**Floor-mounted six-axis industrial robot arm, 20 kg, 1,850 mm**

**Who needs it**
- Small fabrication shops that load machines and weld short runs, and repair their own equipment.
- They need an arm that can be serviced with hand tools and gauges.

**Work**
- Payload 20 kg, its centre of mass up to 100 mm ahead of the tool face and 50 mm off the tool axis.
- Reach 1,850 mm, from the base axis to a tool point 100 mm ahead of the tool face.
- Travel at least: base ±150°, forearm roll ±150°, wrist bend ±90°, tool ±300°.
- Speed at least 60°/s on the first three axes and 150°/s on the last three.
- Repeatability ±0.1 mm.
- Two shifts a day, so the drives must hold the load continuously.

**Fits to**
- Floor: four M16 anchors on a 380 mm square, on a plinth 550 mm square.
- Tool: ISO 9409-1-63-4-M6.
- Existing control cabinet: 400 V three-phase, 3.5 kW. One hybrid lead with an M23 plug for each of six drives, and a keyed 24 V supply with an M12 plug.

**Limits**
- Mass at most 230 kg without the cabinet, for a 250 kg hoist.
- Dry workshop, 5 to 40 °C, with grinding dust and weld spatter.

**Safety and service**
- Base, shoulder and elbow need mechanical end stops that hold full drive torque with the load on.
- An operator can release any single brake while the drives are off.
- Moving drive parts are out of reach of fingers.
- Each joint's zero can be restored without measuring the arm.

**Volume and cost**
- 24 a year.
- Works cost at most €20,000 without the cabinet. Tooling at most €4,000 in all.
- Processes and suppliers are open.

The designer's answer:

**1. What each joint has to hold**

The worst pose is the arm stretched out level. The load then hangs 1.68 m from the shoulder: 20 × 9.81 × 1.68 = 330 N m. I estimate 540 N m for the arm's own weight, so the shoulder holds about 870 N m. The elbow holds 192 N m of payload and about 131 N m of forearm, 323 N m in all. At the wrist the load sits √(202² + 50²) = 208 mm from the bend axis, or 41 N m. About the tool axis it is 9.8 N m. Two-shift work means that these loads go against rated torque, not peak.

**2. Links that add up to the reach**

The shoulder stands 175 mm ahead of the base axis. The upper arm is 700 mm, and the forearm 745 mm with a 225 mm offset. With 202 mm to the tool point, the reach is 175 + 700 + √(745² + 225²) + 202 = 1,855 mm.

The offset puts the roll drive above the elbow. In line with the elbow, this 300 mm train would have to start ahead of the joint. Its 6.8 kg of motor and reducer would move about 270 mm forward, and its 128 mm reducer doesn't fit between arm plates 92 mm apart.

**3. Cut plate, with one casting**

Cast links would look cleaner, but six patterns at even €1,000 each break the tooling limit. So the frame is laser-cut plate, turned rings and milled blocks. Only the wrist body is cast: it is a hollow drum crossed by a nose, which neither plate nor turning gives.

The upper arm is two 9.53 mm S355 plates. At the 55 mm hole near the waist each is 110 mm wide, and even the full 870 N m gives 870,000 × 55 / (2 × 925,000) = 26 MPa. Stiffness decides, so steel beats aluminium, which has a third of its modulus. The forearm is 6061, since its weight loads both big joints.

**4. Shoulder and elbow: one reducer, one motor, belts**

A motor in line with the shoulder would stand 275 mm out from the arm's middle plane. Beside the joint, driving by belt, it ends at 190 mm. Both joints use the same 161:1 cycloidal reducer, 59 mm wide, and the same 1.5 kW servo as the base, which keeps bought types few.

At the shoulder the motor could give 7.2 × 1.25 × 161 × 0.97 × 0.8 = 1,124 N m. The reducer's 885 N m at a mean 10 rpm is the limit. Each joint has two 12 mm belts, either of which holds the arm: the static pull at the shoulder is 870 / 161 / 0.0398 = 136 N, and catalogues allow a 12 mm 5GT belt over 300 N.

Eight M8 screws clamp each arm plate to a reducer. At 20 kN each, a friction of 0.15 holds 1,008 N m, but the shoulder's rear stop can put up to 2,620 N m on one plate. Diamond-coated shims of friction 0.5 raise the grip to 3,360 N m.

**5. The axes, need against rating**

| Axis | Need, N m | Rated / peak, N m | Speed |
|---|---|---|---|
| Base | 360 to bring the payload to speed in 0.3 s, plus the arm's inertia | 490 / 900 | 90°/s |
| Shoulder | 870 | 880 / 1,750 | 75°/s |
| Elbow | 323 | 880 / 1,400 | 90°/s |
| Roll | 41, plus the wrist's weight | 130 / 260 | 180°/s |
| Bend | 41, plus the wrist's weight | 67 / 157 | 180°/s |
| Tool | 9.8 | 17 / 42 | 300°/s |

**6. A short wrist without nested shafts**

Driving bend and tool from behind the elbow needs concentric shafts and bevel gears. Instead, a 400 W servo in the forearm drives the bend by belt, and a 100 W servo sits inside the wrist body. Both use strain wave gears, for low backlash near the tool. The roll collar is carried by the reducer's own bearings and by another one 103 mm ahead of their middle, so the reducer doesn't take the forearm's tilt alone.

**7. Stops for drive torque and load together**

The elbow takes (1,400 + 323) / 0.084 = 20.5 kN. Its rubber pads touch first; then a steel land of 14 × 6.08 mm takes 241 MPa. S235 would yield, so dog and lugs are S355.

At the shoulder's forward stop the upper arm hangs 41° below level, and I estimate 710 N m of weight there. The stop takes (1,750 + 710) / 0.073 = 34 kN on a quenched and tempered horn. Rubber alone would be crushed and let the joint run up to 5° further, so two steel lands of 8 × 7.9 mm beside the pad take 269 MPa. At the rear stop even the full 870 N m gives (1,750 + 870) / 0.105 = 25 kN, and the arm plate's land of 10 × 9.53 mm takes 262 MPa. Lug and arm plate are S355. The worse horn dowel presses the far cheek at about 389 MPa. S235 would yield, so this cheek is S690QL, which yields at 690 MPa. The base has a hardened pin that runs in a groove and meets a replaceable acetal block.

**8. Leads that move with six joints**

Six hybrid leads, three of 10 mm and three of 6 mm, wind in a two-turn spiral in the pedestal and rise through the hollow base reducer. Four cross the shoulder in a free bow. Two coil round the roll collar, and one loops inside the hollow wrist trunnion. Their slim plugs pass every hole, so a lead is changed whole.

**Making, at 24 a year**
- Pedestal: laser-cut S235, welded and stress-relieved. Only then is the top flange ground and tapped.
- Column rings, hubs, collar and trunnions: turned, with mating seats in one chucking where they must run true.
- Cheeks and arm plates: laser-cut; bores are milled afterwards, and both bores of an arm plate in one set-up.
- Elbow channel: welded 6061. Seats for its cross plates are milled after welding.
- Turret housing, braces and forearm covers: milled from plate.
- Forearm: sawn box section with milled windows.
- Wrist body: sand-cast A356 with a cored room, then machined.
- Belt and coupling guards: sintered PA12, without tools. The elbow guard is milled from clear polycarbonate, so its belts can be inspected.
- Bought: servos, reducers, belts, pulleys, bearings, coupling, sockets and fasteners.

**Assembly and service**
1. Weld, machine and coat the pedestal; fit the socket plate, brake-release board and terminal box.
2. Stack the column rings and lower in the base reducer with its cable liner.
3. Build the turret on the bench, lower it on, and drive its screws through holes in the deck.
4. Add cheeks, shoulder reducer and motors, then the far arm plate, stop horn, guard floor and shoulder belts.
5. Fit the elbow reducer and the finished channel, then the near arm plate, elbow motor and belts.
6. Add forearm, wrist and tool drive, and pull in the leads.
7. Set each zero with a gauge pin through both links: 6 mm on the first three axes, 3 mm on the others. Then close the guards and covers, since the elbow's and the bend's gauge holes lie under them.

**Against the brief**
- Four changes named below aren't in the model yet: it still has the 230 V tool servo, and it lacks the full-speed buffers at shoulder and elbow, the base stop's steel core and the guards' brush strips.
- Payload: met on rated torque at elbow, roll, bend and tool. The shoulder is to be tested: at full stretch it needs about 870 of its 880 N m, which is less margin than the weight estimate is good for. Before release its weight must be summed piece by piece, and the arm lightened if the need passes 880. Base acceleration and drive life are to be tested too, life after a sum for two shifts.
- Reach: met, 1,855 mm.
- Travel: met; base and roll ±170°, bend ±110°, tool ±360°.
- Speed: met by gearing; slowest 75°/s (2,516 of the motor's 3,000 rpm) on the first three axes and 180°/s on the last three.
- Repeatability: to be tested.
- Floor: met, 480 mm square foot on the 380 mm anchors and 550 mm plinth. Tool face: met, four M6 on a 63 mm circle round a 40 mm pilot.
- Cabinet leads: met, six M23 sockets and one M12.
- Cabinet voltage: missed. Five servos take 400 V, but the tool servo takes 230 V. Either the buyer confirms that the sixth drive can supply it, or a 400 V servo is needed; whether one fits the wrist has to be found out.
- Power: to be tested. All six drives at rated torque and full speed would deliver about 4 kW and draw more, so the controller has to be set to limit the cabinet's draw to 3.5 kW.
- Mass: estimated at 190 kg. A sum of the pieces comes nearer 205 kg, still inside 230; to be weighed.
- Environment: to be tested. The upper arm's leads lie outside, with only a spiral wrap against spatter; if that burns through, they need a heat-proof sleeve. The enclosed tool servo's heat at 40 °C is to be measured.
- Elbow stop: met by calculation, 241 of 355 MPa. Base stop: missed; its block is meant to crush in a hit, but steady full torque already puts 900 / 0.135 = 6.7 kN on 12 × 8 mm of it, or 69 MPa, about where acetal yields. So the block needs a steel core.
- Shoulder stop: met by calculation, and to be tested. Its lands take at most 269 of the 355 MPa at which they yield, and the far cheek 389 of 690 MPa.
- Full-speed hit: missed. Neither shoulder nor elbow stop is sized for an unbraked hit at full speed. After one, stop, reducer and zero are checked. Before release both need buffers that are tested to absorb the loaded arm at full speed; their stroke, and the travel that it may cost, have to be worked out.
- Brake release: met, one relay per axis behind an enabling button. Zeros: met.
- Guards: missed at two pulleys. The shoulder's guard is cut away to let the upper arm swing, and where the arm isn't, a slot 22 mm high would let a finger reach the belts. So a separate floor, screwed on before the belts, lies 2 mm off the swinging plate and ends in a wall down to the cheek. The widest gap left is round the shoulder's screw heads, between guard and arm plate: 22 - 16.5 = 5.5 mm. ISO 13857 wants moving parts 10 mm behind such a slot, but the pulley's flange lies 46.5 - 41.7 = 4.8 mm behind it, and the elbow's 5.7 mm behind a 5 mm slot. Both slots need a brush strip.
- Cost: not costed; the works cost has to be summed, and the wrist's pattern and core box quoted against the €4,000 for tooling. Cut plate, shared motors and reducers, printed guards and a single casting pattern serve it.
- Service with hand tools: not shown yet. The base belt rings the leads, so they must be unplugged and drawn up to change it; this and the bearing changes have to be tried before release.

design.py (build123d, millimetres) builds the pieces and their assembly, and ends with product, the parts list, where each made piece names the folder of its shop programs. Its other words: bodies: what moves as one, the first standing still; joins: how the copies of a body hold; joints: a tree, each at 0 in the pose drawn; couples: gears, screws, belts and cables; cables: drawn only; order: each copy with the way it comes from, and how far; show: about six seconds of the product at work; stands: false if it is held, hung or bolted down; mounted: what a wall, door or bench holds; yearly: how many are made in a year; spec: the ratings, loads, sizes and flows of such a product; drives: what moves each axis; tools: tool points with their payload. Part 1 of 5:

FILE: design.py
"""Six-axis plate-built robot arm, 20 kg payload, 1850 mm reach."""

import math
from functools import cache
from types import SimpleNamespace as Sizes

from build123d import *


# ---- Axes and pose
BASE_TURN = 21  # the foot against the plane of the arm
SHOULDER_X, SHOULDER_Z = -175, 765
ARM_LENGTH, ARM_LEAN = 700, 9.75
ROLL_HEIGHT = 225  # roll axis above the elbow
FOREARM_LENGTH, FOREARM_ROLL = 745, -28
FACE_U, CONE_LENGTH = 102, 100  # wrist centre to tool face, and on to the tip
SHOULDER_RANGE, ELBOW_RANGE = (-130, 60), (-79, 95)  # from upright; from the pose as drawn
OVERRUN = 1.5  # degrees from each end of the shoulder's range to steel on steel; its buffers touch before
ELBOW_OVERRUN, ELBOW_SOLID = 0.5, 1.5  # from each end of the elbow's range to its buffer, and to steel on steel

# ---- Shop standards
PLATE = 9.53
FIT, WIDE_FIT = 0.04, 0.1  # taken off a spigot that centres a gear; off a wide one between frame pieces
GRIP, SMALL_GRIP = 0.012, 0.009  # added to a bearing seat on a shaft; to one under 20
NIP = 0.02  # taken off a bore that a bearing or dowel is pressed into
SLIP = 0.02  # play of a bearing ring or dowel that is pushed home by hand
LEAD = 0.5  # lead-in chamfer
EDGE_BREAK = 0.3  # taken off the cut edges of plates that a hand meets; it isn't drawn
ARM_EDGE_BREAK = 0.5  # the same on the arm plates, which a hand grips
PITCH = {3: 0.5, 4: 0.7, 5: 0.8, 6: 1, 8: 1.25}
CORE = {3: 2.5, 4: 3.3, 5: 4.2, 6: 5, 8: 6.8}
CLEAR = {3: 3.4, 4: 4.5, 5: 5.5, 6: 6.6, 8: 9}
SPOT = {3: 6.5, 4: 8, 5: 10, 6: 11, 8: 14}  # counterbores
CAP_HEAD = {3: 5.5, 4: 7, 5: 8.5, 6: 10, 8: 13}  # ISO 4762
BUTTON_HEAD = {4: 7.6, 5: 9.5, 6: 10.5, 8: 14}  # ISO 7380
HEX_KEY = {3: 2.5, 4: 3, 5: 4, 6: 5, 8: 6}
SUNK = 2.24  # ISO 10642 head, in diameters
GAUGE, SMALL_GAUGE = 6, 3  # each joint is at zero when a gauge pin passes a reamed hole in both of its links
CLIP_WALL, CLIP_TAB, CLIP_BAND = 1.5, 2, 12  # P-clips
ARM_CLIP, BASE_CLIP, ROLL_CLIP, WRIST_CLIP = 21, 28, 14, 6  # their bores
LUG_L, LUG_W, PAD_L, PAD_T, PAD_H, PAD_SINK = 26, 46, 8, 6.35, 9, 5.15  # stop lugs and their buffers, which stand proud of the steel beside them
PUSH_W, PUSH_L, PUSH_T, PUSH_GAP, PUSH_OFFSET = 24, 14, 12.7, 6, 45  # lugs of the screws that tension the joint belts

# ---- Pedestal and column
FOOT, FOOT_T, FOOT_R, FOOT_OPENING = 480, 12.7, 64, 356
ANCHOR_SQUARE, ANCHOR_HOLE = 380, 18  # M16 anchors
PEDESTAL_LOW, PEDESTAL_HIGH, PEDESTAL_TOP = 426, 344, 275  # across flats below and above; height
PANEL_T, TOP_T, TOP_BORE = 6.35, 7.94, 236
LOOM_CLIP_R, LOOM_CLIP_ANGLE = 140, 202.5  # where the loom hangs under the top plate
WINDOW_W, WINDOW_H, WINDOW_R, WINDOW_Y = 86, 128, 10, 128
HATCH_W, HATCH_H, HATCH_R, HATCH_LAP, HATCH_T = 100, 170, 4, 12, 3.04  # socket opening in the rear panel
SOCKET_PITCH, SOCKET_ROWS, SUPPLY_Y = 33, (64, 30), -2
BOARD_W, BOARD_H, BOARD_T, BOARD_Y, BOARD_GAP = 92, 62, 1.6, -50, 10.5  # the buttons end half a millimetre under the membrane
BOX_W, BOX_H, BOX_DEPTH, BOX_T, BOX_STUD_Y = 98, 168, 60, 1.52, -40  # terminal box behind the sockets
EARTH_Y, BONDING_Y = 238, 18  # earth screws inside and outside the rear panel, each on a spot that is masked from the coat
BUTTON_PITCH, BUTTON_Y, BUTTON_HOLE, TERMINAL_Y, FEED_Y = 12.5, -18, 9, 15, 25
MEMBRANE_W, MEMBRANE_H, MEMBRANE_T = 89, 14, 1  # over the buttons
COLUMN_FLANGE_D, LOWER_D, UPPER_D = 341, 290, 292
COLUMN_FLANGE_H, LOWER_H, UPPER_H = 13, 101, 87
COLUMN_BORE, COLUMN_SPIGOT, COLUMN_PCD, COLUMN_SINK = 248, 254, 271, 22
LEDGE_TOP, LEDGE_T = 36, 18  # seat of the base reducer in the upper ring

# ---- Turret
TURRET_PLATE_D, TURRET_PLATE_Z, TURRET_PLATE_H = 324, 477, 19
HOUSING_D, HOUSING_H, DECK_T = 316, 51, 10
SHELF_END, SHELF_HALF, SHELF_R = 252, 89, 340
SHELF_FROM, GUARD_FROM = 80, 106
BASE_CENTRES, JOINT_CENTRES, BEND_CENTRES = 180, 212.5, 140  # of the belts
MOTOR_TRAVEL = 5  # of each large servo in its slots, to tension the belt
NUT_WAY_FROM, NUT_WAY_W, NUT_PLATE, NUT_PLATE_GAP = 110, 142, 132, 44  # tapped plate under the base servo, and its room
BELT_WAY, HOUSING_RIM, HOUSING_PCD, HOUSING_DOWELS = 96, 18, 304, 300
DOWEL_DEPTH, DOWEL_SLOT = 14, 1  # the housing sits on one dowel by a hole, and is clocked on the other by a slot so much longer than wide
CHAMBER_R, CHAMBER_WALL, DECK_HOLE, CARRIER_TURN = 72, 12, 14, 15  # the driver reaches the carrier screws through the deck
DECK_SCREW_R, DECK_SCREW_ANGLE, DECK_SCREW_SINK = 149, 45, 8.5
DECK_SLOT_FROM, DECK_SLOT_TO, DECK_SLOT_W = -103, 24, 56  # cable way
STOP_PIN_D, STOP_PIN_L, STOP_PIN_OUT = 12, 40, 9
STOP_R, STOP_ANGLE, STOP_GROOVE_W = 135, 173, 14  # groove under the turret plate
BUFFER_ANGLE, BUFFER_W, BUFFER_FROM, BUFFER_SCREW_R = 60, 30, 116, 154  # block across that groove, which the pin crushes in an overrun
SWING_GAUGE = (0, 132)
CHEEK_GAP, CHEEK_R = 59, 96
CHEEK_TOE, CHEEK_KNEE, CHEEK_HEEL = 18, (125, 6), (275, -80)  # from the shoulder axis
SHOULDER_MOTOR_ANGLE = -38.7
BRACE_H, BRACE_W, BACK_BRACE_H, BACK_BRACE_W = 121, 52, 108, 25
BRACE_SCREWS = [(-16, -117), (4, -155), (31, -203)]
BRACE_SHIM_D = 22  # a friction washer lies round each of them, between the cheek and the brace
BACK_BRACE_SCREWS = [(CHEEK_HEEL[0] - BACK_BRACE_W / 2, y) for y in (-180, -152, -124)]
BACK_BRACE_DOWELS = [(CHEEK_HEEL[0] - BACK_BRACE_W / 2, y) for y in (-166, -138)]
BRACE_FEET_X, BRACE_FEET_Y, BRACE_DOWEL_DEPTH = 45, 15, 11
GROMMET_AT, GROMMET_HOLE = (63, -137), 36
GUARD_R, GUARD_MOTOR_R, GUARD_WALL, GUARD_POSTS, GUARD_ANGLES = 46.5, 40, 2.5, 71, (0, 195, 270)
SHOULDER_GAUGE_ANGLE, ELBOW_GAUGE_ANGLE = 165, -75  # on the bolt circles of the reducers' cases
HORN_FRONT, HORN_REAR, HORN_TOP, HORN_ROOT, HORN_T = -30, 12, -58, -100, 25.4  # the shoulder's stop, outside the far cheek
HORN_FOOT = [(HORN_FRONT, -125, 20), (-8, -166, 10), (62, -213, 10), (78, -194, 10), (HORN_REAR, -132, 10)]  # corners
HORN_DOWELS, HORN_DOWEL_D, HORN_DOWEL_DEPTH, HORN_UNDERCUT = [(1, -111), (60, -195)], 12, 11, 17.5
EAR_TIP, EAR_STEP = -119, 9  # of the far arm plate's ear, whose stepped tip meets the horn's buffer, and the rest the horn itself

# ---- Upper arm: x to the rear and y along the link, from the shoulder axis; corners are (x, y, radius)
ARM_R, ARM_GAP = 97, 92
ARM_FRONT = [(-16, 128, 130), (4, 250, 500), (10, 376, 35), (-38, 411, 30), (-48, 530, 500)]
ARM_REAR = [(141, 560, 600), (159, 432, 40), (117, 376, 70), (120, 255, 500), (81, 68, 160)]
ARM_HOLES, ARM_HOLE_D = [(46, 168), (62, 328)], 55
ELBOW_MOTOR_ANGLE, ELBOW_MOTOR_TURN = -75.8, 8
ARM_BORE, ARM_PCD, SPACER_T, ARM_SPIGOT = 65, 84, 12.2, 4
ARM_SHIM_D = 98  # a friction shim lies on each clamped face between a carrier and an arm plate
ARM_DOWEL_D, SHORT_DOWEL_L, ARM_DOWEL_ANGLE = 10, 20, 22.5  # in the far plate, at shoulder and elbow
DIAMOND_LAND, DIAMOND_FLANK = 3, 60  # their heads are relieved along the radius, since the pilot centres each carrier
DIAMOND_SHANK_D, DIAMOND_SHANK_L, ARM_DOWEL_HEAD, ELBOW_DOWEL_HEAD = 8, 9, 22.5, 10.5  # a head is caught between the plate and the floor of its hole
SHIELD_R, SHIELD_H, SHIELD_WALL, SHIELD_TOP = 39.5, 55, 3.5, 3  # clear guard over the elbow belt
SHIELD_EAR_X, SHIELD_EAR_Y, SHIELD_EAR_R, SHIELD_FOOT = 100, 43, 12, 8
SHIELD_RELIEF_D, SHIELD_RELIEF_H = 102, 5  # over the elbow's screw heads
CAP_D, CAP_H = 122, 21
CAP_ROOM, CAP_RECESS, CAP_THREAD = 106, 6, 9
CLIPS = [(72, 120, -20), (107, 262, -4), (119, 378, -20), (100, 604, 28)]  # x, y, turn

# ---- Elbow head: x from the elbow axis
BRACKET_T, BRACKET_R, BRACKET_TIP = 12.7, 99, 12
BRACKET_FRONT, BRACKET_REAR = (-170, -108), (156, 96)  # x of tip and waist
BRACKET_WAIST_Y, BRACKET_WAIST_R = 60, 110
DOG_ANGLE, DOG_HALF, DOG_FROM, DOG_TO, DOG_T = -15, 26, 66, 98, 12.7  # the elbow's stop, under two case screws
DOG_DOWEL_D, DOG_DOWEL_L, DOG_DOWEL_R, DOG_DOWEL_ANGLE = 8, 24, 88, 5  # they carry its load into the bracket
LAND_FROM, LAND_TO, ELBOW_LUG_ARC = 77, 91, 25  # radii of the steel face that the dog ends on, and degrees of lug behind it
ELBOW_PAD_L = 10  # it lies beside that face, with room to bulge
CHANNEL_FRONT, CHANNEL_REAR, CHANNEL_W, CHANNEL_LOW, CHANNEL_H, CHANNEL_T = -186, 185, 146, 140, 122, 7.94
DADO, DADO_PLAY = 2, 0.3  # slots for the cross plates, with room for the welds' pull
REDUCER_WALL_X, MOTOR_WALL_X = -61, 12  # front faces of the bulkheads
CROSS_TOP, CROSS_FLAT = 70, 76
CROSS_FEET, CROSS_DOWELS, CROSS_SOLE = (-35, 0, 35), (-17, 17), 104
SEAT_L, SEAT_W, SEAT_DEPTH = 24, 116, 0.5  # seats of the cross plates, milled in the welded channel
BRACKET_SCREWS, BRACKET_DOWELS = (-145, -115, -85, -30, 40, 75, 105, 135), (-130, 120)
LOOM_Y, LOOM_Z, LOOM_HOLE = 51, -58, 22  # cable way through the bulkheads
FLOOR_WAY_X, FLOOR_WAY_Y = -20, 37
FLOOR_CLIP = (-117, 42, -45)  # x, y and turn of the clip where the coil round the collar starts
COIL_R, COIL_X, COIL_PITCH = 47.5, -131, 12.6
ROLL_GAUGE = (0, 56.5)
HOOD_D, HOOD_WALL, HOOD_FLANGE, HOOD_T, HOOD_PCD, HOOD_L = 46, 2.5, 106, 3, 120, 61.5  # guard round the roll coupling
COUPLING_X, COUPLING_SCREW_Z = -17, 13
RING_D, RING_H, RING_SPIGOT, RING_PCD = 140, 14, 106, 120
COLLAR_D, COLLAR_H, COLLAR_FRONT = 122, 34, -235
COLLAR_NECK, COLLAR_BORE, COLLAR_FLOOR = 72, 62, 10
COLLAR_WINDOW, COLLAR_WINDOW_AT, COLLAR_CLIP_ANGLE, BUSH_BORE, BUSH_L = 25, (-17, 45), 50, 21, 27  # the window lies off centre, so that the cables run in gently

# ---- Forearm: x from the wrist centre toward the root, w across it
TUBE_W, TUBE_H, TUBE_WALL, TUBE_FROM, TUBE_TO = 114.3, 139.7, 4.763, 88, 380
TUBE_WINDOW_FROM, TUBE_WINDOW_TO, TUBE_WINDOW_H = 102, 234, 89
RIB_T, RIB_WEB, RIBS_X, RIB_SCREWS = 12.7, 4, (88, 240), (-54, -27, 27, 54)
ROOT_SPIGOT, ROOT_BORE, ROOT_WALL, ROOT_PILOT, ROOT_PCD = 20, 98, 14, 66, 82
COVER_W, COVER_WALL, COVER_FLOOR = 90.5, 3, 4
COVER_TAPER, COVER_END = 315, (TUBE_TO, 63)
COVER_SCREWS = (50, 220)  # in the rim
TAIL_CORNERS, TAIL_SLOPE = [(442, 51), (498, 19)], 10
TAIL_SCREWS, TAIL_SEAT = [(395, 52), (440, 42), (478, 21)], 9
TAIL_POCKET = 14
WRIST_CHEEK_END, TRUNNION_D, TRUNNION_FLANGE, TRUNNION_PCD, TRUNNION_TOP = 262, 104, 122, 113, 71
SLIDE_FROM, SLIDE_L, SLIDE_T, SLIDE_TRAVEL, SLIDE_SCREWS = 104, 84, 6, 6, (28, 36)
JACK_X, JACK_W, JACK_TOP, JACK_L = 200, 72, 77, 10
CHEEK_CLIP = (78, 40)  # where the loop to the tool servo starts

# ---- Wrist: u from the wrist centre toward the tool
DRUM_D, DRUM_W = 138, 113
BOSS_ROOT, BOSS_END = (126, 20), (112, 76)  # diameter, u
BOSS_BLEND = 5  # the casting's root radius
WRIST_ROOM, WEB_FROM, WEB_TO, WRIST_BEARING_W = 120, 22, 29, 43.5
GEAR_ROOM, GEAR_ROOM_TOP, TOOL_BORE, TOOL_FLOOR = 69, 42.5, 80, 38.5  # a wall parts the bend gear's grease from the tool drive
NOSE_PCD, FLANGE_D, FLANGE_T, CONE_D = 98, 112, 16, 82
ISO_PCD, ISO_PILOT, ISO_REGISTER, ISO_DEPTH, ISO_DOWEL = 63, 40, 80, 6, 6  # ISO 9409-1-63-4-M6: recess 40 H7 and register 80 h8, both 6 deep
ADAPTER_T, ADAPTER_RIM, ADAPTER_BOSS, LID_D = 10, 5, 60, 90
TWIST_GAUGE_ANGLE = 300  # on the nose ring's bolt circle
GRIP_FOIL, TRUNNION_SHIM = 0.15, 0.46  # all friction shims; under the cable trunnion, picked to suit the tube's width

# ---- Bought units
MAIN_SERVO = Sizes(frame=140, corner=20, flange=12, pcd=157, screw=8, pilot=120, boss=5, shaft=22, out=60, key=6, stator=133, brake=39, cap=48)
ROLL_SERVO = Sizes(frame=80, corner=8, flange=8, pcd=90, screw=6, pilot=70, boss=3, shaft=19, out=35, key=6, stator=104, brake=30, cap=21)
BEND_SERVO = Sizes(frame=60, corner=5, flange=7, pcd=70, screw=5, pilot=50, boss=3, shaft=14, out=30, key=5, stator=76, brake=30, cap=20)
TOOL_SERVO = Sizes(frame=40, corner=3, flange=5, pcd=46, screw=4, pilot=30, boss=2.5, shaft=8, out=25, key=3, stator=52, brake=26, cap=16)
# Cycloidal reducers: z = 0 is the case's seat, and the output looks along +z
BASE_GEAR = Sizes(d=222, w=14, pilot=182, ends=(-18, 48), pcd=204, room=170, carrier=150, faces=(-20, 55), out_pcd=124, crank=55, ratio=121)
JOINT_GEAR = Sizes(d=186, w=CHEEK_GAP, pilot=154, ends=(-3, 62), pcd=170, room=146, carrier=120, faces=(-4, 63), out_pcd=ARM_PCD, crank=34, ratio=161, notch=24)
ROLL_GEAR = Sizes(d=128, w=51, pilot=108, ends=(-3, 51), pcd=117, room=104, carrier=94, faces=(-2, 63), out_pcd=50, crank=24, ratio=81, notch=45)
BASE_BORE, CRANK_BORE, ROLL_SHAFT = 44, 19, 14
# Strain wave cup set, size 25, and housed unit, size 17
CUP = Sizes(d=85, w=10, pcd=75, pitch_d=63.5, reach=21.8, boss=40, boss_t=5.3, bore=20, out_pcd=30, hub=25, hub_top=15.2, shaft=11, ratio=100)
UNIT = Sizes(d=79, w=10, pcd=71, pilot=63, body=34, back=48, out=52, length=37, out_pcd=27, centre=14, ratio=80)
# Pulleys of 5 mm pitch; shoulder and elbow each hang on two belts, either of which holds the arm alone
BASE_PULLEY = Sizes(form="HTD 5M", teeth=48, belt=15, lanes=(0,), rim=1.5, face=17, hub=8)
JOINT_PULLEY = Sizes(form="5GT", teeth=40, belt=12, lanes=(-7, 7), rim=1.5, face=27, hub=0)
SHOULDER_PULLEY = Sizes(**{**vars(JOINT_PULLEY), "teeth": 50})
BEND_PULLEY = Sizes(form="HTD 5M", teeth=24, belt=9, lanes=(0,), rim=1, face=10, hub=8)
BELT_PITCH, BELT_LAND, BELT_BACK, BELT_TOOTH = 5, 0.57, 1.17, 1.9
BASE_BELT_Z, JOINT_BELT_Y, BEND_BELT_W = 509.5, 76 + GRIP_FOIL, 79.5  # middles of the belts
B688, B6800, B3205, B6816, B6820 = (8, 16, 5), (10, 19, 5), (25, 52, 20.6), (80, 100, 10), (100, 125, 13)  # ball bearings with two seals
LID_SEAL, PILOT_SHIM = (CUP.hub, 32, 4), (12, 15.8, 1.1)  # bore, outside, height
BOARD_STANDOFF, BOX_STANDOFF = Sizes(m=3, length=BOARD_GAP, flats=5.5, depth=BOARD_GAP / 2), Sizes(m=4, length=BOX_DEPTH, flats=7, depth=10)
POWER_PLUG, WRIST_PLUG = Sizes(thread=15, d=19), Sizes(thread=12, d=15)  # the leads' lower ends, which pass every hole on their way
POWER_CABLE, WRIST_CABLE, TAIL_CABLE, LINK_CABLE, EARTH_CABLE = 10, 6, 5, 3, 4

# ---- Sizes that follow
PANEL_LEAN = math.atan((PEDESTAL_LOW - PEDESTAL_HIGH) / 2 / (PEDESTAL_TOP - TOP_T - FOOT_T))
PANEL_FOOT = PEDESTAL_LOW / 2 - PANEL_T / math.cos(PANEL_LEAN)
PANEL_L = (PEDESTAL_TOP - TOP_T - FOOT_T - PANEL_T * math.sin(PANEL_LEAN)) / math.cos(PANEL_LEAN)
LOWER_Z = PEDESTAL_TOP + COLUMN_FLANGE_H
UPPER_Z = LOWER_Z + LOWER_H
BASE_GEAR_Z = UPPER_Z + LEDGE_TOP
HOUSING_Z = TURRET_PLATE_Z + TURRET_PLATE_H
DECK_Z = HOUSING_Z + HOUSING_H
CHEEK_FOOT = DECK_Z - SHOULDER_Z
ELBOW_CASE_Y = ARM_GAP / 2 - GRIP_FOIL - JOINT_GEAR.faces[1]
BRACKET_Y = ELBOW_CASE_Y - BRACKET_T / 2
FLOOR_W = CHANNEL_W - 2 * CHANNEL_T
CROSS_LOW = CHANNEL_LOW + PLATE - SEAT_DEPTH - ROLL_HEIGHT
COLLAR_REAR = REDUCER_WALL_X - ROLL_GEAR.faces[1] + 3
COLLAR_L = COLLAR_REAR - COLLAR_FRONT
ROOT_X = FOREARM_LENGTH + COLLAR_FRONT
ROOT_L = ROOT_X - TUBE_TO
SIDE_W = TUBE_W / 2
CHEEK_W = SIDE_W + PLATE
DADO_W = PLATE + DADO_PLAY
CUP_W = WEB_TO + GRIP_FOIL + CUP.reach
UNIT_U = FACE_U - FLANGE_T - UNIT.length
TOOL_DEPTH = BOSS_END[1] - TOOL_FLOOR
UP, DOWN = (Align.CENTER, Align.CENTER, Align.MIN), (Align.CENTER, Align.CENTER, Align.MAX)
OVER = Rot(180, 0, 0)


# ---- Places and features
def polar(r, angle, centre=(0, 0)):
    return centre[0] + r * math.cos(math.radians(angle)), centre[1] + r * math.sin(math.radians(angle))


def frame(origin, z, y):
    return Location(Plane(origin, x_dir=Vector(y).cross(Vector(z)), z_dir=z))


def on(points, z=0, under=False):
    """Places on a face at height z; each looks out of the face."""
    return [Pos(x, y, z) * OVER if under else Pos(x, y, z) for x, y in points]


def ring(pcd, count, z=0, start=0, under=False, centre=(0, 0)):
    return on([polar(pcd / 2, start + 360 * k / count, centre) for k in range(count)], z, under)


def edgewise(points, way):
    """Places on a side face that looks along way."""
    return [Location(Plane(point, z_dir=way)) for point in points]


def within(place, places, lift=0):
    return [place * p * Pos(0, 0, lift) for p in places]


def bore(places, d, depth, lead=0):
    with Locations(*places):
        Cylinder(d / 2, depth, align=DOWN, mode=Mode.SUBTRACT)
        if lead:
            Cone(d / 2, d / 2 + lead, lead, align=DOWN, mode=Mode.SUBTRACT)


def tap(places, m, depth):
    """Blind thread, drilled three pitches deeper."""
    bore(places, m, depth)
    bore(places, CORE[m], depth + 3 * PITCH[m])


def counterbore(places, m, depth, sink):
    bore(places, CLEAR[m], depth)
    bore(places, SPOT[m], sink)


def countersink(places, m, depth):
    bore(places, CLEAR[m], depth, lead=(SUNK * m - CLEAR[m]) / 2)


def keyway(d, key, z0, z1):
    """Keyway of a hub, toward +x."""
    with Locations((0, 0, z0)):
        Box(d / 2 + 0.45 * key, key, z1 - z0, align=(Align.MIN, Align.CENTER, Align.MIN), mode=Mode.SUBTRACT)


def key_shape(d, key, z0, z1, height):
    """DIN 6885 A key, or its seat, on a shaft of diameter d, toward +x."""
    with BuildPart(mode=Mode.PRIVATE) as shape:
        with BuildSketch(Plane.YZ.offset(d / 2 - 0.6 * key)):
            with Locations((0, (z0 + z1) / 2)):
                SlotOverall(z1 - z0, key, rotation=90)
        extrude(amount=height)
    return shape.part


def chamfered(profile):
    """(diameter, z) or (diameter, z, chamfer) corners as (radius, z) points."""
    points, out = [Vector(c[0] / 2, c[1]) for c in profile], []
    for k, (corner, p) in enumerate(zip(profile, points)):
        near = [points[k - 1], points[(k + 1) % len(points)]]
        out += [p + (q - p).normalized() * corner[2] for q in near] if len(corner) > 2 else [p]
    return [(p.X, p.Y) for p in out]


def section(profile):
    with BuildSketch(Plane.XZ, mode=Mode.PRIVATE) as sketch:
        Polygon(*chamfered(profile), align=None)
    return sketch.sketch


def sleeve(inner, outer, z0, z1):
    return section([(inner, z0), (outer, z0), (outer, z1), (inner, z1)])


def tangent(point, r, side, centre=(0, 0)):
    """Where a line from point touches a circle; side 1 is counter-clockwise from point."""
    dx, dy = point[0] - centre[0], point[1] - centre[1]
    return polar(r, math.degrees(math.atan2(dy, dx) + side * math.acos(r / math.hypot(dx, dy))), centre)


def rounded_line(*corners):
    """Straights through (x, y) or (x, y, radius) corners, inside a BuildLine."""
    points = [Vector(c[0], c[1]) for c in corners]
    last = points[0]
    for k in range(1, len(points)):
        p = points[k]
        if len(corners[k]) < 3 or k == len(points) - 1:
            Line(last, p)
            last = p
            continue
        back, ahead = (points[k - 1] - p).normalized(), (points[k + 1] - p).normalized()
        reach = corners[k][2] / math.tan(math.radians(back.get_angle(ahead)) / 2)
        Line(last, p + back * reach)
        last = p + ahead * reach
        TangentArc(p + back * reach, last, tangent=-back)


def hull(r1, r2, centres):
    """Two circles on the x axis, and the tangents between them."""
    angle = math.degrees(math.acos((r1 - r2) / centres))
    with BuildSketch(mode=Mode.PRIVATE) as outline:
        with BuildLine():
            ThreePointArc(polar(r1, angle), (-r1, 0), polar(r1, -angle))
            Line(polar(r1, -angle), polar(r2, -angle, (centres, 0)))
            ThreePointArc(polar(r2, -angle, (centres, 0)), (centres + r2, 0), polar(r2, angle, (centres, 0)))
            Line(polar(r2, angle, (centres, 0)), polar(r1, angle))
        make_face()
    return outline.sketch


def clip_height(d):
    return d / 2 + CLIP_WALL


def clip_screw(d, z=0):
    """The screw of a P-clip of bore d, whose cables run along y."""
    return Pos(-d / 2 - 9.5, 0, z)


SHOULDER_MOTOR_AT = polar(JOINT_CENTRES, SHOULDER_MOTOR_ANGLE)
ELBOW_MOTOR_AT = polar(JOINT_CENTRES, ELBOW_MOTOR_ANGLE, (0, ARM_LENGTH))


def servo_holes(servo, z=0, under=False, centre=(0, 0), turn=0):
    return ring(servo.pcd, 4, z, 45 + turn, under, centre)


def motor_seat(at, belt, turn=0):
    """Slots for a large servo's pilot and screws; they run along the belt."""
    with BuildSketch(mode=Mode.PRIVATE) as seat:
        with Locations(at):
            SlotCenterToCenter(MOTOR_TRAVEL, MAIN_SERVO.pilot + 0.6, rotation=belt)
        with Locations(*servo_holes(MAIN_SERVO, centre=at, turn=turn)):
            SlotCenterToCenter(MOTOR_TRAVEL, CLEAR[8], rotation=belt)
    return seat.sketch


# ---- Pedestal
def make_foot_plate():
    with BuildPart() as plate:
        with BuildSketch():
            RectangleRounded(FOOT, FOOT, FOOT_R)
            with GridLocations(ANCHOR_SQUARE, ANCHOR_SQUARE, 2, 2):
                Circle(ANCHOR_HOLE / 2, mode=Mode.SUBTRACT)
            RegularPolygon(FOOT_OPENING / 2, 8, major_radius=False, rotation=22.5, mode=Mode.SUBTRACT)
        extrude(amount=FOOT_T)
    return plate.part


def make_panel(*window):
    low, high = (a * math.tan(math.pi / 8) for a in (PANEL_FOOT, PANEL_FOOT - PANEL_L * math.sin(PANEL_LEAN)))
    with BuildPart() as panel:
        with BuildSketch():
            Polygon((-low, 0), (low, 0), (high, PANEL_L), (-high, PANEL_L), align=None)
            if window:
                with Locations((0, WINDOW_Y)):
                    RectangleRounded(*window, mode=Mode.SUBTRACT)
        extrude(amount=PANEL_T)
    return panel.part


def make_window_panel():
    return make_panel(WINDOW_W, WINDOW_H, WINDOW_R)


HATCH_SCREWS = [(x * (HATCH_W + HATCH_LAP) / 2, y * (HATCH_H / 2 - WINDOW_R)) for x in (-1, 1) for y in (-1, 0, 1)]
SOCKETS = [(x * SOCKET_PITCH, y) for y in SOCKET_ROWS for x in (-1, 0, 1)]
BOARD_HOLES = [(x * (BOARD_W / 2 - 4), y * (BOARD_H / 2 - 4)) for x in (-1, 1) for y in (-1, 1)]
BOARD_POSTS = [(x, BOARD_Y + y) for x, y in BOARD_HOLES]
BOX_POSTS = [(side * x, y) for x, y in ((SOCKET_PITCH / 2, sum(SOCKET_ROWS) / 2), (BOX_W / 2 - 8, SUPPLY_Y)) for side in (-1, 1)]
BUTTONS = [((k - 3) * BUTTON_PITCH, BUTTON_Y) for k in range(7)]  # axes 1 to 6, and the enabling button
TERMINALS = [(0, FEED_Y), *[(x, TERMINAL_Y) for x, _ in BUTTONS[:6]]]
LOOM_CLIP = Rot(0, 0, LOOM_CLIP_ANGLE) * Pos(LOOM_CLIP_R, 0) * Rot(0, 180, 0)  # under the top plate


def make_socket_panel():
    with BuildPart() as panel:
        add(make_panel(HATCH_W, HATCH_H, HATCH_R))
        bore(on([(x, WINDOW_Y + y) for x, y in HATCH_SCREWS] + [(0, EARTH_Y), (0, BONDING_Y)], PANEL_T), 5, PANEL_T)
    return panel.part


def make_socket_plate():
    with BuildPart() as plate:
        with BuildSketch():
            RectangleRounded(HATCH_W + 2 * HATCH_LAP + 4, HATCH_H + 2 * HATCH_LAP, 6)
        extrude(amount=HATCH_T)
        bore(on(HATCH_SCREWS, HATCH_T), CLEAR[5], HATCH_T)
        bore(on(SOCKETS, HATCH_T), 20.2, HATCH_T)  # M23 sockets on an M20 neck
        bore(on([(0, SUPPLY_Y)], HATCH_T), 16.2, HATCH_T)  # M12 socket on an M16 neck
        bore(on(BOARD_POSTS, HATCH_T), CLEAR[3], HATCH_T)
        bore(on(BOX_POSTS, HATCH_T), CLEAR[4], HATCH_T)
        bore(on([(x, BOARD_Y + y) for x, y in BUTTONS], HATCH_T), BUTTON_HOLE, HATCH_T)
    return plate.part


def make_button_membrane():
    with BuildPart() as membrane:
        with BuildSketch():
            SlotOverall(MEMBRANE_W, MEMBRANE_H)
        extrude(amount=MEMBRANE_T)
    return membrane.part


BOX_RIM = BOX_DEPTH - 0.4  # the walls end just short of the socket plate
BOX_HOLES = [(SOCKETS, 16.2), (BOX_POSTS, CLEAR[4]), ([(0, BOX_STUD_Y)], CLEAR[5])]


def make_terminal_box():
    """z = 0 is the inside of its floor; the bends' inner radius is one thickness."""
    with BuildPart() as box:
        for plane, width, length in ((Plane.XZ, BOX_W, BOX_H), (Plane.YZ, BOX_H, BOX_W)):
            with BuildSketch(plane):
                with Locations((0, BOX_RIM)):
                    RectangleRounded(width, 2 * (BOX_RIM + BOX_T), 2 * BOX_T)
                    RectangleRounded(width - 2 * BOX_T, 2 * BOX_RIM, BOX_T, mode=Mode.SUBTRACT)
                    Rectangle(width, 2 * BOX_RIM, align=(Align.CENTER, Align.MIN), mode=Mode.SUBTRACT)
            extrude(amount=length / 2 - 2 * BOX_T, both=True)
        for points, d in BOX_HOLES:
            bore(on(points), d, BOX_T)
    return box.part


def make_brake_board():
    with BuildPart() as board:
        with BuildSketch():
            Rectangle(BOARD_W, BOARD_H)
        extrude(amount=BOARD_T)
        bore(on(BOARD_HOLES, BOARD_T), 3.2, BOARD_T)
    return board.part


def make_top_plate():
    with BuildPart() as plate:
        with BuildSketch():
            RegularPolygon(PEDESTAL_HIGH / 2, 8, major_radius=False, rotation=22.5)
            Circle(TOP_BORE / 2, mode=Mode.SUBTRACT)
        extrude(amount=TOP_T)
        bore(ring(COLUMN_PCD, 8, TOP_T), 10, TOP_T)  # the flange's taps run out here
        bore([LOOM_CLIP * clip_screw(BASE_CLIP)], 4, TOP_T)
    return plate.part


# ---- Column
COLUMN_RECESS = 4
COLUMN_FLANGE = [(COLUMN_BORE, 0), (COLUMN_FLANGE_D, 0), (COLUMN_FLANGE_D, COLUMN_FLANGE_H, 0.8), (COLUMN_SPIGOT, COLUMN_FLANGE_H, LEAD),
                 (COLUMN_SPIGOT, COLUMN_FLANGE_H - COLUMN_RECESS), (COLUMN_BORE, COLUMN_FLANGE_H - COLUMN_RECESS)]
STOP_PIN_AT = polar(STOP_R, BUFFER_ANGLE + 180)
RING_FOOT = [(COLUMN_BORE, -3.5), (COLUMN_SPIGOT - WIDE_FIT, -3.5, LEAD), (COLUMN_SPIGOT - WIDE_FIT, 0)]
LOWER_RING = [*RING_FOOT, (LOWER_D, 0, LEAD), (LOWER_D, LOWER_H, 0.8), (COLUMN_SPIGOT, LOWER_H, LEAD), (COLUMN_SPIGOT, LOWER_H - COLUMN_RECESS), (COLUMN_BORE, LOWER_H - COLUMN_RECESS)]
UPPER_RING = [*RING_FOOT, (UPPER_D, 0, 0.8), (UPPER_D, UPPER_H, LEAD), (COLUMN_BORE, UPPER_H, LEAD), (COLUMN_BORE, LEDGE_TOP), (BASE_GEAR.pilot, LEDGE_TOP, 1),
              (BASE_GEAR.pilot, LEDGE_TOP - LEDGE_T), (COLUMN_BORE, LEDGE_TOP - LEDGE_T)]


def make_column_flange():
    with BuildPart() as flange:
        revolve(section(COLUMN_FLANGE), Axis.Z)
        bore(ring(COLUMN_PCD, 8, COLUMN_FLANGE_H), 8, COLUMN_FLANGE_H)
    return flange.part


def make_lower_ring():
    with BuildPart() as lower:
        revolve(section(LOWER_RING), Axis.Z)
        counterbore(ring(COLUMN_PCD, 8, LOWER_H), 8, LOWER_H, COLUMN_SINK)
        tap(ring(COLUMN_PCD, 8, LOWER_H, 22.5), 8, 17)
    return lower.part


def make_upper_ring():
    with BuildPart() as upper:
        revolve(section(UPPER_RING), Axis.Z)
        counterbore(ring(COLUMN_PCD, 8, UPPER_H, 22.5), 8, UPPER_H, COLUMN_SINK)
        bore(ring(BASE_GEAR.pcd, 8, LEDGE_TOP), 8, LEDGE_T)
        bore(on([STOP_PIN_AT], UPPER_H), STOP_PIN_D - NIP, STOP_PIN_L - STOP_PIN_OUT)
        bore(on([SWING_GAUGE], UPPER_H), GAUGE, 12)
    return upper.part


PULLEY_TOP = BASE_BELT_Z + BASE_PULLEY.face / 2 + BASE_PULLEY.rim + BASE_PULLEY.hub - BASE_GEAR_Z
LINER_L, LINER_PCD = PULLEY_TOP + 1 - BASE_GEAR.faces[0], 76
CABLE_LINER = [(36, -6, 2), (88, -6, LEAD), (88, 0), (BASE_BORE - 2, 0), (BASE_BORE - 2, LINER_L, LEAD), (36, LINER_L, 1.5)]


def make_cable_liner():
    with BuildPart() as liner:
        revolve(section(CABLE_LINER), Axis.Z)
        bore(ring(LINER_PCD, 4), CLEAR[4], 6)
    return liner.part


POST_L, POST_H, POST_T = 66, 22, 15.88  # carries the clip that turns the loom with the turret
POST_SCREW = LINER_PCD / 2 * math.sqrt(0.5)


def make_loom_post():
    """Hangs from two liner screws; z = 0 is the face of the clip, and y the base axis."""
    with BuildPart() as post:
        Box(POST_L, POST_H, POST_T, align=DOWN)
        bore(edgewise([(side * POST_SCREW, POST_H / 2, clip_height(BASE_CLIP) - POST_SCREW) for side in (-1, 1)], (0, 1, 0)), CLEAR[4], POST_H)
        tap([clip_screw(BASE_CLIP)], 4, 5.5)
    return post.part


# ---- Turret
CARRIER_SEAT = BASE_GEAR_Z + BASE_GEAR.faces[1] - TURRET_PLATE_Z
TURRET_PLATE = [(90, CARRIER_SEAT), (BASE_GEAR.carrier, CARRIER_SEAT), (BASE_GEAR.carrier, 0, LEAD), (TURRET_PLATE_D, 0, 1), (TURRET_PLATE_D, TURRET_PLATE_H, 1), (90, TURRET_PLATE_H, LEAD)]
HOUSING_SCREWS = [polar(HOUSING_PCD / 2, angle) for angle in range(75, 286, 30)]
DECK_SCREWS = [polar(DECK_SCREW_R, side * DECK_SCREW_ANGLE) for side in (-1, 1)]
CARRIER_SCREWS = [polar(BASE_GEAR.out_pcd / 2, CARRIER_TURN + 30 * k) for k in range(12)]
DECK_HOLES = [SWING_GAUGE, *[(x, y) for x, y in CARRIER_SCREWS if x > 0 or abs(y) > DECK_SLOT_W / 2]]
BUFFER_SEAT, BUFFER_TO = Rot(0, 0, BUFFER_ANGLE), TURRET_PLATE_D / 2 - 1
PULL_Y = HOUSING_H - DECK_T - PLATE / 2  # of the screw that tensions the base belt
SHELF_SCREWS = [(x, side * y) for x, y in ((170, 88), (238, 76)) for side in (-1, 1)]
SHELF_END_SCREWS = (-70, -35, 35, 70)
FRONT_FEET = [(SHOULDER_X + BRACE_FEET_X, side * BRACE_FEET_Y) for side in (-1, 1)]
BACK_FEET = [(SHOULDER_X + BACK_BRACE_SCREWS[0][0], side * BRACE_FEET_Y) for side in (-1, 1)]
FOOT_DOWELS = [(x, 0) for x, _ in (FRONT_FEET[0], BACK_FEET[0])]
FRONT_FEET_SINK = 25


def stop_groove():
    with BuildSketch(mode=Mode.PRIVATE) as groove:
        with BuildLine(mode=Mode.PRIVATE) as track:
            CenterArc((0, 0), STOP_R, BUFFER_ANGLE + 180 - STOP_ANGLE, 2 * STOP_ANGLE)
        SlotArc(track.wire(), STOP_GROOVE_W)
    return groove.sketch


def buffer_slot():
    with BuildSketch(mode=Mode.PRIVATE) as slot:
        with Locations(BUFFER_SEAT * Pos(BUFFER_FROM, 0)):
            RectangleRounded(BUFFER_TO - BUFFER_FROM + 12, BUFFER_W + 0.3, 5, align=(Align.MIN, Align.CENTER))
    return slot.sketch


def make_turret_plate():
    with BuildPart() as plate:
        revolve(section(TURRET_PLATE), Axis.Z)
        counterbore(on(CARRIER_SCREWS, TURRET_PLATE_H), 8, TURRET_PLATE_H, 9)
        counterbore(on(HOUSING_SCREWS, under=True), 6, TURRET_PLATE_H, 7)
        bore(on(DECK_SCREWS, TURRET_PLATE_H), 8, TURRET_PLATE_H)
        bore(ring(HOUSING_DOWELS, 2, TURRET_PLATE_H, 90), 8 - NIP, TURRET_PLATE_H)
        for shape in (stop_groove(), buffer_slot()):
            extrude(shape, PLATE, dir=(0, 0, 1), mode=Mode.SUBTRACT)
        bore([BUFFER_SEAT * Pos(BUFFER_SCREW_R, 0, TURRET_PLATE_H)], 4, TURRET_PLATE_H)
        bore(on([SWING_GAUGE], TURRET_PLATE_H), GAUGE, TURRET_PLATE_H)
    return plate.part


def make_swing_buffer():
    with BuildPart() as block:
        with BuildSketch() as outline:
            with Locations((BUFFER_FROM, 0)):
                Rectangle(BUFFER_TO - BUFFER_FROM, BUFFER_W, align=(Align.MIN, Align.CENTER))
            fillet(outline.vertices().group_by(Axis.X)[0], 5.5)
        extrude(amount=PLATE)
        bore(on([(BUFFER_SCREW_R, 0)], PLATE), CLEAR[4], PLATE)
    return block.part


def shelf_outline(start, inset=0):
    """The motor shelf with its two hollow flanks, from x = start to the rear."""
    with BuildSketch(mode=Mode.PRIVATE) as shelf:
        Rectangle(SHELF_END - inset, HOUSING_D, align=(Align.MIN, Align.CENTER))
        with Locations(*[(SHELF_END, side * (SHELF_HALF + SHELF_R)) for side in (-1, 1)]):
            Circle(SHELF_R + inset, mode=Mode.SUBTRACT)
        Rectangle(2 * start, 2 * HOUSING_D, mode=Mode.SUBTRACT)
    return shelf.sketch


def dowel_slot():
    """It points at the other dowel, so that their distance is free."""
    with BuildSketch(mode=Mode.PRIVATE) as slot:
        with Locations((0, -HOUSING_DOWELS / 2)):
            SlotCenterToCenter(DOWEL_SLOT, 8 + SLIP, rotation=90)
    return slot.sketch


def make_turret_housing():
    below = HOUSING_H - DECK_T
    with BuildPart() as housing:
        Cylinder(HOUSING_D / 2, HOUSING_H, align=UP)
        extrude(Pos(0, 0, below) * shelf_outline(SHELF_FROM), DECK_T)
        with BuildSketch() as pockets:
            Circle(HOUSING_D / 2 - HOUSING_RIM)
            Rectangle(HOUSING_D, BELT_WAY + 30, mode=Mode.SUBTRACT)
            Circle(CHAMBER_R + CHAMBER_WALL, mode=Mode.SUBTRACT)
            fillet([v for v in pockets.vertices() if abs(v.Y) < CHAMBER_R], 14)
            Circle(CHAMBER_R)
            SlotCenterPoint((BASE_CENTRES / 2, 0), (0, 0), BELT_WAY)
            with Locations((NUT_WAY_FROM, 0)):
                RectangleRounded(BASE_CENTRES, NUT_WAY_W, 11, align=(Align.MIN, Align.CENTER))
        extrude(amount=below, mode=Mode.SUBTRACT)
        with BuildSketch(Plane.XY.offset(HOUSING_H)):
            with Locations(((DECK_SLOT_FROM + DECK_SLOT_TO) / 2, 0)):
                RectangleRounded(DECK_SLOT_TO - DECK_SLOT_FROM, DECK_SLOT_W, 10)
        extrude(amount=-DECK_T - 1, mode=Mode.SUBTRACT)
        extrude(Pos(0, 0, below) * motor_seat((BASE_CENTRES, 0), 0), DECK_T, mode=Mode.SUBTRACT)
        bore(on(FOOT_DOWELS, HOUSING_H), 8, DECK_T + 1)
        bore(on(DECK_HOLES, HOUSING_H), DECK_HOLE, DECK_T)
        counterbore(on(DECK_SCREWS, HOUSING_H), 8, HOUSING_H, DECK_SCREW_SINK)
        tap(on(HOUSING_SCREWS, under=True), 6, 15)
        bore(on([(0, HOUSING_DOWELS / 2)], under=True), 8, DOWEL_DEPTH)
        extrude(dowel_slot(), DOWEL_DEPTH, mode=Mode.SUBTRACT)
        counterbore(on(FRONT_FEET, under=True), 8, HOUSING_H, FRONT_FEET_SINK)
        bore(on(BACK_FEET, HOUSING_H), CLEAR[8], DECK_T)
        tap(on(SHELF_SCREWS, below, True), 4, 6)
        tap(edgewise([(SHELF_END, y, below + DECK_T / 2) for y in SHELF_END_SCREWS], (1, 0, 0)), 4, 8)
    return housing.part


def make_shelf_end():
    with BuildPart() as plate:
        Box(2 * SHELF_HALF, HOUSING_H, PLATE, align=(Align.CENTER, Align.MIN, Align.MIN))
        bore(on([(x, HOUSING_H - DECK_T / 2) for x in SHELF_END_SCREWS], PLATE), CLEAR[4], PLATE)
        bore(on([(0, PULL_Y)], PLATE), CLEAR[5], PLATE)
    return plate.part

def make_nut_plate():
    """Takes the base servo's four screws, and is drawn toward the shelf's end."""
    with BuildPart() as plate:
        with BuildSketch():
            RectangleRounded(NUT_PLATE, NUT_PLATE, 10)
            SlotCenterPoint((-NUT_PLATE / 2, 0), (0, 0), NUT_PLATE_GAP, mode=Mode.SUBTRACT)
        extrude(amount=PLATE)
        bore(servo_holes(MAIN_SERVO, PLATE), 8, PLATE)
        tap(edgewise([(NUT_PLATE / 2, 0, PLATE / 2)], (1, 0, 0)), 5, 14)
    return plate.part


CUP_WAY, CUP_DROP = MAIN_SERVO.shaft + 12, 13  # under the end of the base servo's shaft, wherever it stands in its slots


def make_shelf_guard():
    height = HOUSING_H - DECK_T
    with BuildPart() as guard:
        extrude(shelf_outline(GUARD_FROM), height)
        extrude(Pos(0, 0, 2) * shelf_outline(GUARD_FROM, GUARD_WALL), height, mode=Mode.SUBTRACT)
        with Locations(*SHELF_SCREWS):
            Cylinder(6.5, height, align=UP)
        Cylinder(HOUSING_D / 2 + 0.4, height, align=UP, mode=Mode.SUBTRACT)
        counterbore(on(SHELF_SCREWS, under=True), 4, height, height - 5)
        cup = (HOUSING_D / 2, 0), (BASE_CENTRES + MOTOR_TRAVEL / 2, 0)
        with BuildSketch():
            SlotCenterPoint(*cup, CUP_WAY + 2 * GUARD_WALL)
            Circle(TURRET_PLATE_D / 2 + 0.4, mode=Mode.SUBTRACT)  # the turret plate closes its front
        extrude(amount=-CUP_DROP)
        with BuildSketch(Plane.XY.offset(2)):
            SlotCenterPoint(*cup, CUP_WAY)
        extrude(amount=-CUP_DROP, mode=Mode.SUBTRACT)
        bore(edgewise([(SHELF_END, 0, PULL_Y)], (1, 0, 0)), 6.5, GUARD_WALL)
    return guard.part


CHEEK_CHIN = tangent((CHEEK_TOE, CHEEK_FOOT), CHEEK_R, -1)
GUARD_FEET = [polar(GUARD_POSTS, angle, SHOULDER_MOTOR_AT) for angle in GUARD_ANGLES]
SHOULDER_GAUGE, ELBOW_GAUGE = (polar(JOINT_GEAR.pcd / 2, angle) for angle in (SHOULDER_GAUGE_ANGLE, ELBOW_GAUGE_ANGLE))


def cheek_blank():
    crown = tangent(CHEEK_KNEE, CHEEK_R, 1)
    with BuildPart(mode=Mode.PRIVATE) as cheek:
        with BuildSketch():
            with BuildLine():
                rounded_line(CHEEK_CHIN, (CHEEK_TOE, CHEEK_FOOT), (CHEEK_HEEL[0], CHEEK_FOOT), (*CHEEK_HEEL, 12), (*CHEEK_KNEE, 120), crown)
                ThreePointArc(crown, (0, CHEEK_R), CHEEK_CHIN)
            make_face()
        extrude(amount=PLATE)
        bore(ring(JOINT_GEAR.pcd, 12, PLATE) + on(BRACE_SCREWS + BACK_BRACE_SCREWS, PLATE), CLEAR[8], PLATE)
    return cheek.part


def motor_opening(at, belt, turn=0):
    """Passes a large servo's body anywhere along its slots."""
    w, h = (MAIN_SERVO.frame + 2 + abs(v) for v in polar(MOTOR_TRAVEL, belt - turn))
    with BuildSketch(mode=Mode.PRIVATE) as opening:
        with Locations(at):
            RectangleRounded(w, h, MAIN_SERVO.corner + 1, rotation=turn)
    return opening.sketch


def make_near_cheek():
    with BuildPart() as cheek:
        add(cheek_blank())
        bore([OVER], JOINT_GEAR.pilot, PLATE, LEAD)
        extrude(motor_opening(SHOULDER_MOTOR_AT, SHOULDER_MOTOR_ANGLE), PLATE, mode=Mode.SUBTRACT)
    return cheek.part


def make_far_cheek():
    with BuildPart() as cheek:
        add(cheek_blank())
        bore([Pos(0, 0, PLATE)], JOINT_GEAR.pilot, PLATE, LEAD)
        extrude(motor_seat(SHOULDER_MOTOR_AT, SHOULDER_MOTOR_ANGLE), PLATE, mode=Mode.SUBTRACT)
        bore(on(BACK_BRACE_DOWELS, PLATE), 8 + SLIP, PLATE)
        bore(on([GROMMET_AT], PLATE), GROMMET_HOLE, PLATE)
        bore(on(GUARD_FEET, PLATE), 4, PLATE)
        bore(within(Rot(0, 0, SHOULDER_MOTOR_ANGLE), on(GUARD_FLOOR_FEET, PLATE)), 4, PLATE)
        bore(on(HORN_DOWELS, PLATE), HORN_DOWEL_D + SLIP, PLATE)
        bore(on([SHOULDER_GAUGE], PLATE), GAUGE, PLATE)
    return cheek.part


def horn_undercut():
    with BuildSketch(mode=Mode.PRIVATE) as undercut:
        with Locations(((HORN_FRONT + HORN_REAR) / 2, HORN_ROOT)):
            Rectangle(HORN_REAR - HORN_FRONT + 24, HORN_TOP - HORN_ROOT + 12, align=(Align.CENTER, Align.MIN))
    return undercut.sketch


def make_stop_horn():
    """Its finger reaches over the far arm plate to the forward lug; the plate's ear meets its foot from behind."""
    with BuildPart() as horn:
        with BuildSketch():
            with BuildLine():
                rounded_line((HORN_FRONT, HORN_ROOT), *HORN_FOOT, (HORN_REAR, HORN_ROOT), (-12, HORN_TOP, 5), (HORN_FRONT, HORN_TOP), (HORN_FRONT, HORN_ROOT))
            make_face()
        extrude(amount=HORN_T, dir=(0, 0, -1))
        extrude(horn_undercut(), -HORN_UNDERCUT, mode=Mode.SUBTRACT)
        bore(on(BRACE_SCREWS[:2]), CLEAR[8], HORN_T)
        bore(on(HORN_DOWELS), HORN_DOWEL_D - NIP, HORN_DOWEL_DEPTH)
    return horn.part


def make_stop_lug():
    """y = 0 is the face of its two lands; the pad stands proud in a notch between them."""
    with BuildPart() as lug:
        Box(LUG_L, LUG_W, PLATE, align=(Align.CENTER, Align.MIN, Align.MIN))
        Box(PAD_L + 2, PAD_SINK, PLATE, align=(Align.CENTER, Align.MIN, Align.MIN), mode=Mode.SUBTRACT)
    return lug.part


def make_stop_pad():
    with BuildPart() as pad:
        Box(PAD_L, PAD_H, PAD_T, align=UP)
    return pad.part


def make_push_lug():
    """Its screw runs along y."""
    with BuildPart() as lug:
        Box(PUSH_W, PUSH_L, PUSH_T)
        bore(edgewise([(0, PUSH_L / 2, 0)], (0, 1, 0)), 6, PUSH_L)
    return lug.part


def brace(corners, screws, feet_x, dowels=(), shim=0):
    with BuildPart() as block:
        with BuildSketch(Plane.XY.offset(shim)):
            Polygon(*corners, align=None)
        extrude(amount=CHEEK_GAP - 2 * shim)
        tap(on(screws, CHEEK_GAP - shim) + on(screws, shim, True), 8, 17)
        tap(edgewise([(feet_x, CHEEK_FOOT, CHEEK_GAP / 2 + side * BRACE_FEET_Y) for side in (-1, 1)], (0, -1, 0)), 8, 17)
        bore(edgewise([(feet_x, CHEEK_FOOT, CHEEK_GAP / 2)], (0, -1, 0)) + on(dowels, under=True), 8 - NIP, BRACE_DOWEL_DEPTH)
    return block.part


def make_front_brace():
    top = CHEEK_TOE + BRACE_H * (CHEEK_CHIN[0] - CHEEK_TOE) / (CHEEK_CHIN[1] - CHEEK_FOOT)
    corners = [(CHEEK_TOE, CHEEK_FOOT), (CHEEK_TOE + BRACE_W, CHEEK_FOOT), (top + BRACE_W, CHEEK_FOOT + BRACE_H), (top, CHEEK_FOOT + BRACE_H)]
    return brace(corners, BRACE_SCREWS, BRACE_FEET_X, shim=GRIP_FOIL)


def make_back_brace():
    x0, x1 = CHEEK_HEEL[0] - BACK_BRACE_W, CHEEK_HEEL[0]
    return brace([(x0, CHEEK_FOOT), (x1, CHEEK_FOOT), (x1, CHEEK_FOOT + BACK_BRACE_H), (x0, CHEEK_FOOT + BACK_BRACE_H)], BACK_BRACE_SCREWS, (x0 + x1) / 2, BACK_BRACE_DOWELS)


GUARD_SKIRT, GUARD_LOW, GUARD_HIGH, GUARD_FOOT_T = 1, 22, 70, 6  # from the far cheek's outer face
GUARD_ARM_WAYS = (((0, 0), 124), ((60, 104), 100))  # centres and radii of the skirt's cut-outs for the upper arm
GUARD_FLOOR, GUARD_FLOOR_FROM, GUARD_FLOOR_TO, GUARD_RIB_H = 18.5, 56, 150, 12  # between the upper arm and the belts
GUARD_FLOOR_FEET = [(148, -31), (148, 31)]


def make_shoulder_guard():
    """x runs from the shoulder axis to the motor."""
    motor = Vector(JOINT_CENTRES, 0)
    feet = [polar(GUARD_POSTS, angle - SHOULDER_MOTOR_ANGLE, (JOINT_CENTRES, 0)) for angle in GUARD_ANGLES]
    with BuildPart() as guard:
        extrude(Pos(0, 0, -GUARD_LOW) * hull(GUARD_R, GUARD_MOTOR_R, JOINT_CENTRES), GUARD_HIGH - GUARD_LOW, dir=(0, 0, -1))
        with BuildSketch(Plane.XY.offset(-GUARD_SKIRT)):
            add(hull(GUARD_R, GUARD_MOTOR_R, JOINT_CENTRES))
            for centre, r in GUARD_ARM_WAYS:
                with Locations(centre):
                    Circle(r, mode=Mode.SUBTRACT)
        extrude(amount=GUARD_SKIRT - GUARD_LOW)
        with BuildSketch(Plane.XY.offset(-GUARD_LOW)):
            for foot in feet:
                SlotCenterPoint((Vector(foot) + motor) / 2, foot, 10)
        extrude(amount=-12)
        with Locations(*feet):
            Cylinder(7, GUARD_LOW + 12, align=DOWN)
        extrude(hull(GUARD_R - GUARD_WALL, GUARD_MOTOR_R - GUARD_WALL, JOINT_CENTRES), GUARD_HIGH - GUARD_WALL, dir=(0, 0, -1), mode=Mode.SUBTRACT)
        counterbore(on(feet, -GUARD_LOW - 12, True), 4, GUARD_LOW + 12, GUARD_LOW + 12 - GUARD_FOOT_T)
    return guard.part


def make_guard_floor():
    """Closes the guard over the swinging arm plate, with a wall down to the cheek; x runs as on the guard."""
    with BuildPart() as floor:
        for start, low in ((GUARD_FLOOR_FROM, GUARD_FLOOR), (GUARD_FLOOR_TO - GUARD_WALL, GUARD_SKIRT)):
            with BuildSketch(Plane.XY.offset(-low)):
                add(hull(GUARD_R - GUARD_WALL - 0.5, GUARD_MOTOR_R - GUARD_WALL - 0.5, JOINT_CENTRES))
                Rectangle(2 * start, 2 * GUARD_R, mode=Mode.SUBTRACT)
                with Locations((GUARD_FLOOR_TO, 0)):
                    Rectangle(JOINT_CENTRES, 2 * GUARD_R, align=(Align.MIN, Align.CENTER), mode=Mode.SUBTRACT)
            extrude(amount=low - GUARD_LOW)
        with Locations(((GUARD_FLOOR_FROM + GUARD_FLOOR_TO) / 2, 0, -GUARD_LOW)):  # rib between the runs of the belts
            Box(GUARD_FLOOR_TO - GUARD_FLOOR_FROM, 4, GUARD_RIB_H, align=DOWN)
        with Locations(*GUARD_FLOOR_FEET):
            Cylinder(6.5, GUARD_LOW, align=DOWN)
        counterbore(on(GUARD_FLOOR_FEET, -GUARD_LOW, True), 4, GUARD_LOW, GUARD_LOW - GUARD_FOOT_T)
    return floor.part


# ---- Shoulder and elbow joints; z = 0 lies toward the reducer
SPACER_OUTSIDE = [(ARM_BORE, ARM_SPIGOT + 0.5), (ARM_BORE, 0, LEAD), (JOINT_GEAR.carrier, 0, LEAD), (JOINT_GEAR.carrier, SPACER_T, LEAD), (ARM_BORE - FIT, SPACER_T)]
HUB_BEARING = ARM_SPIGOT + 0.5
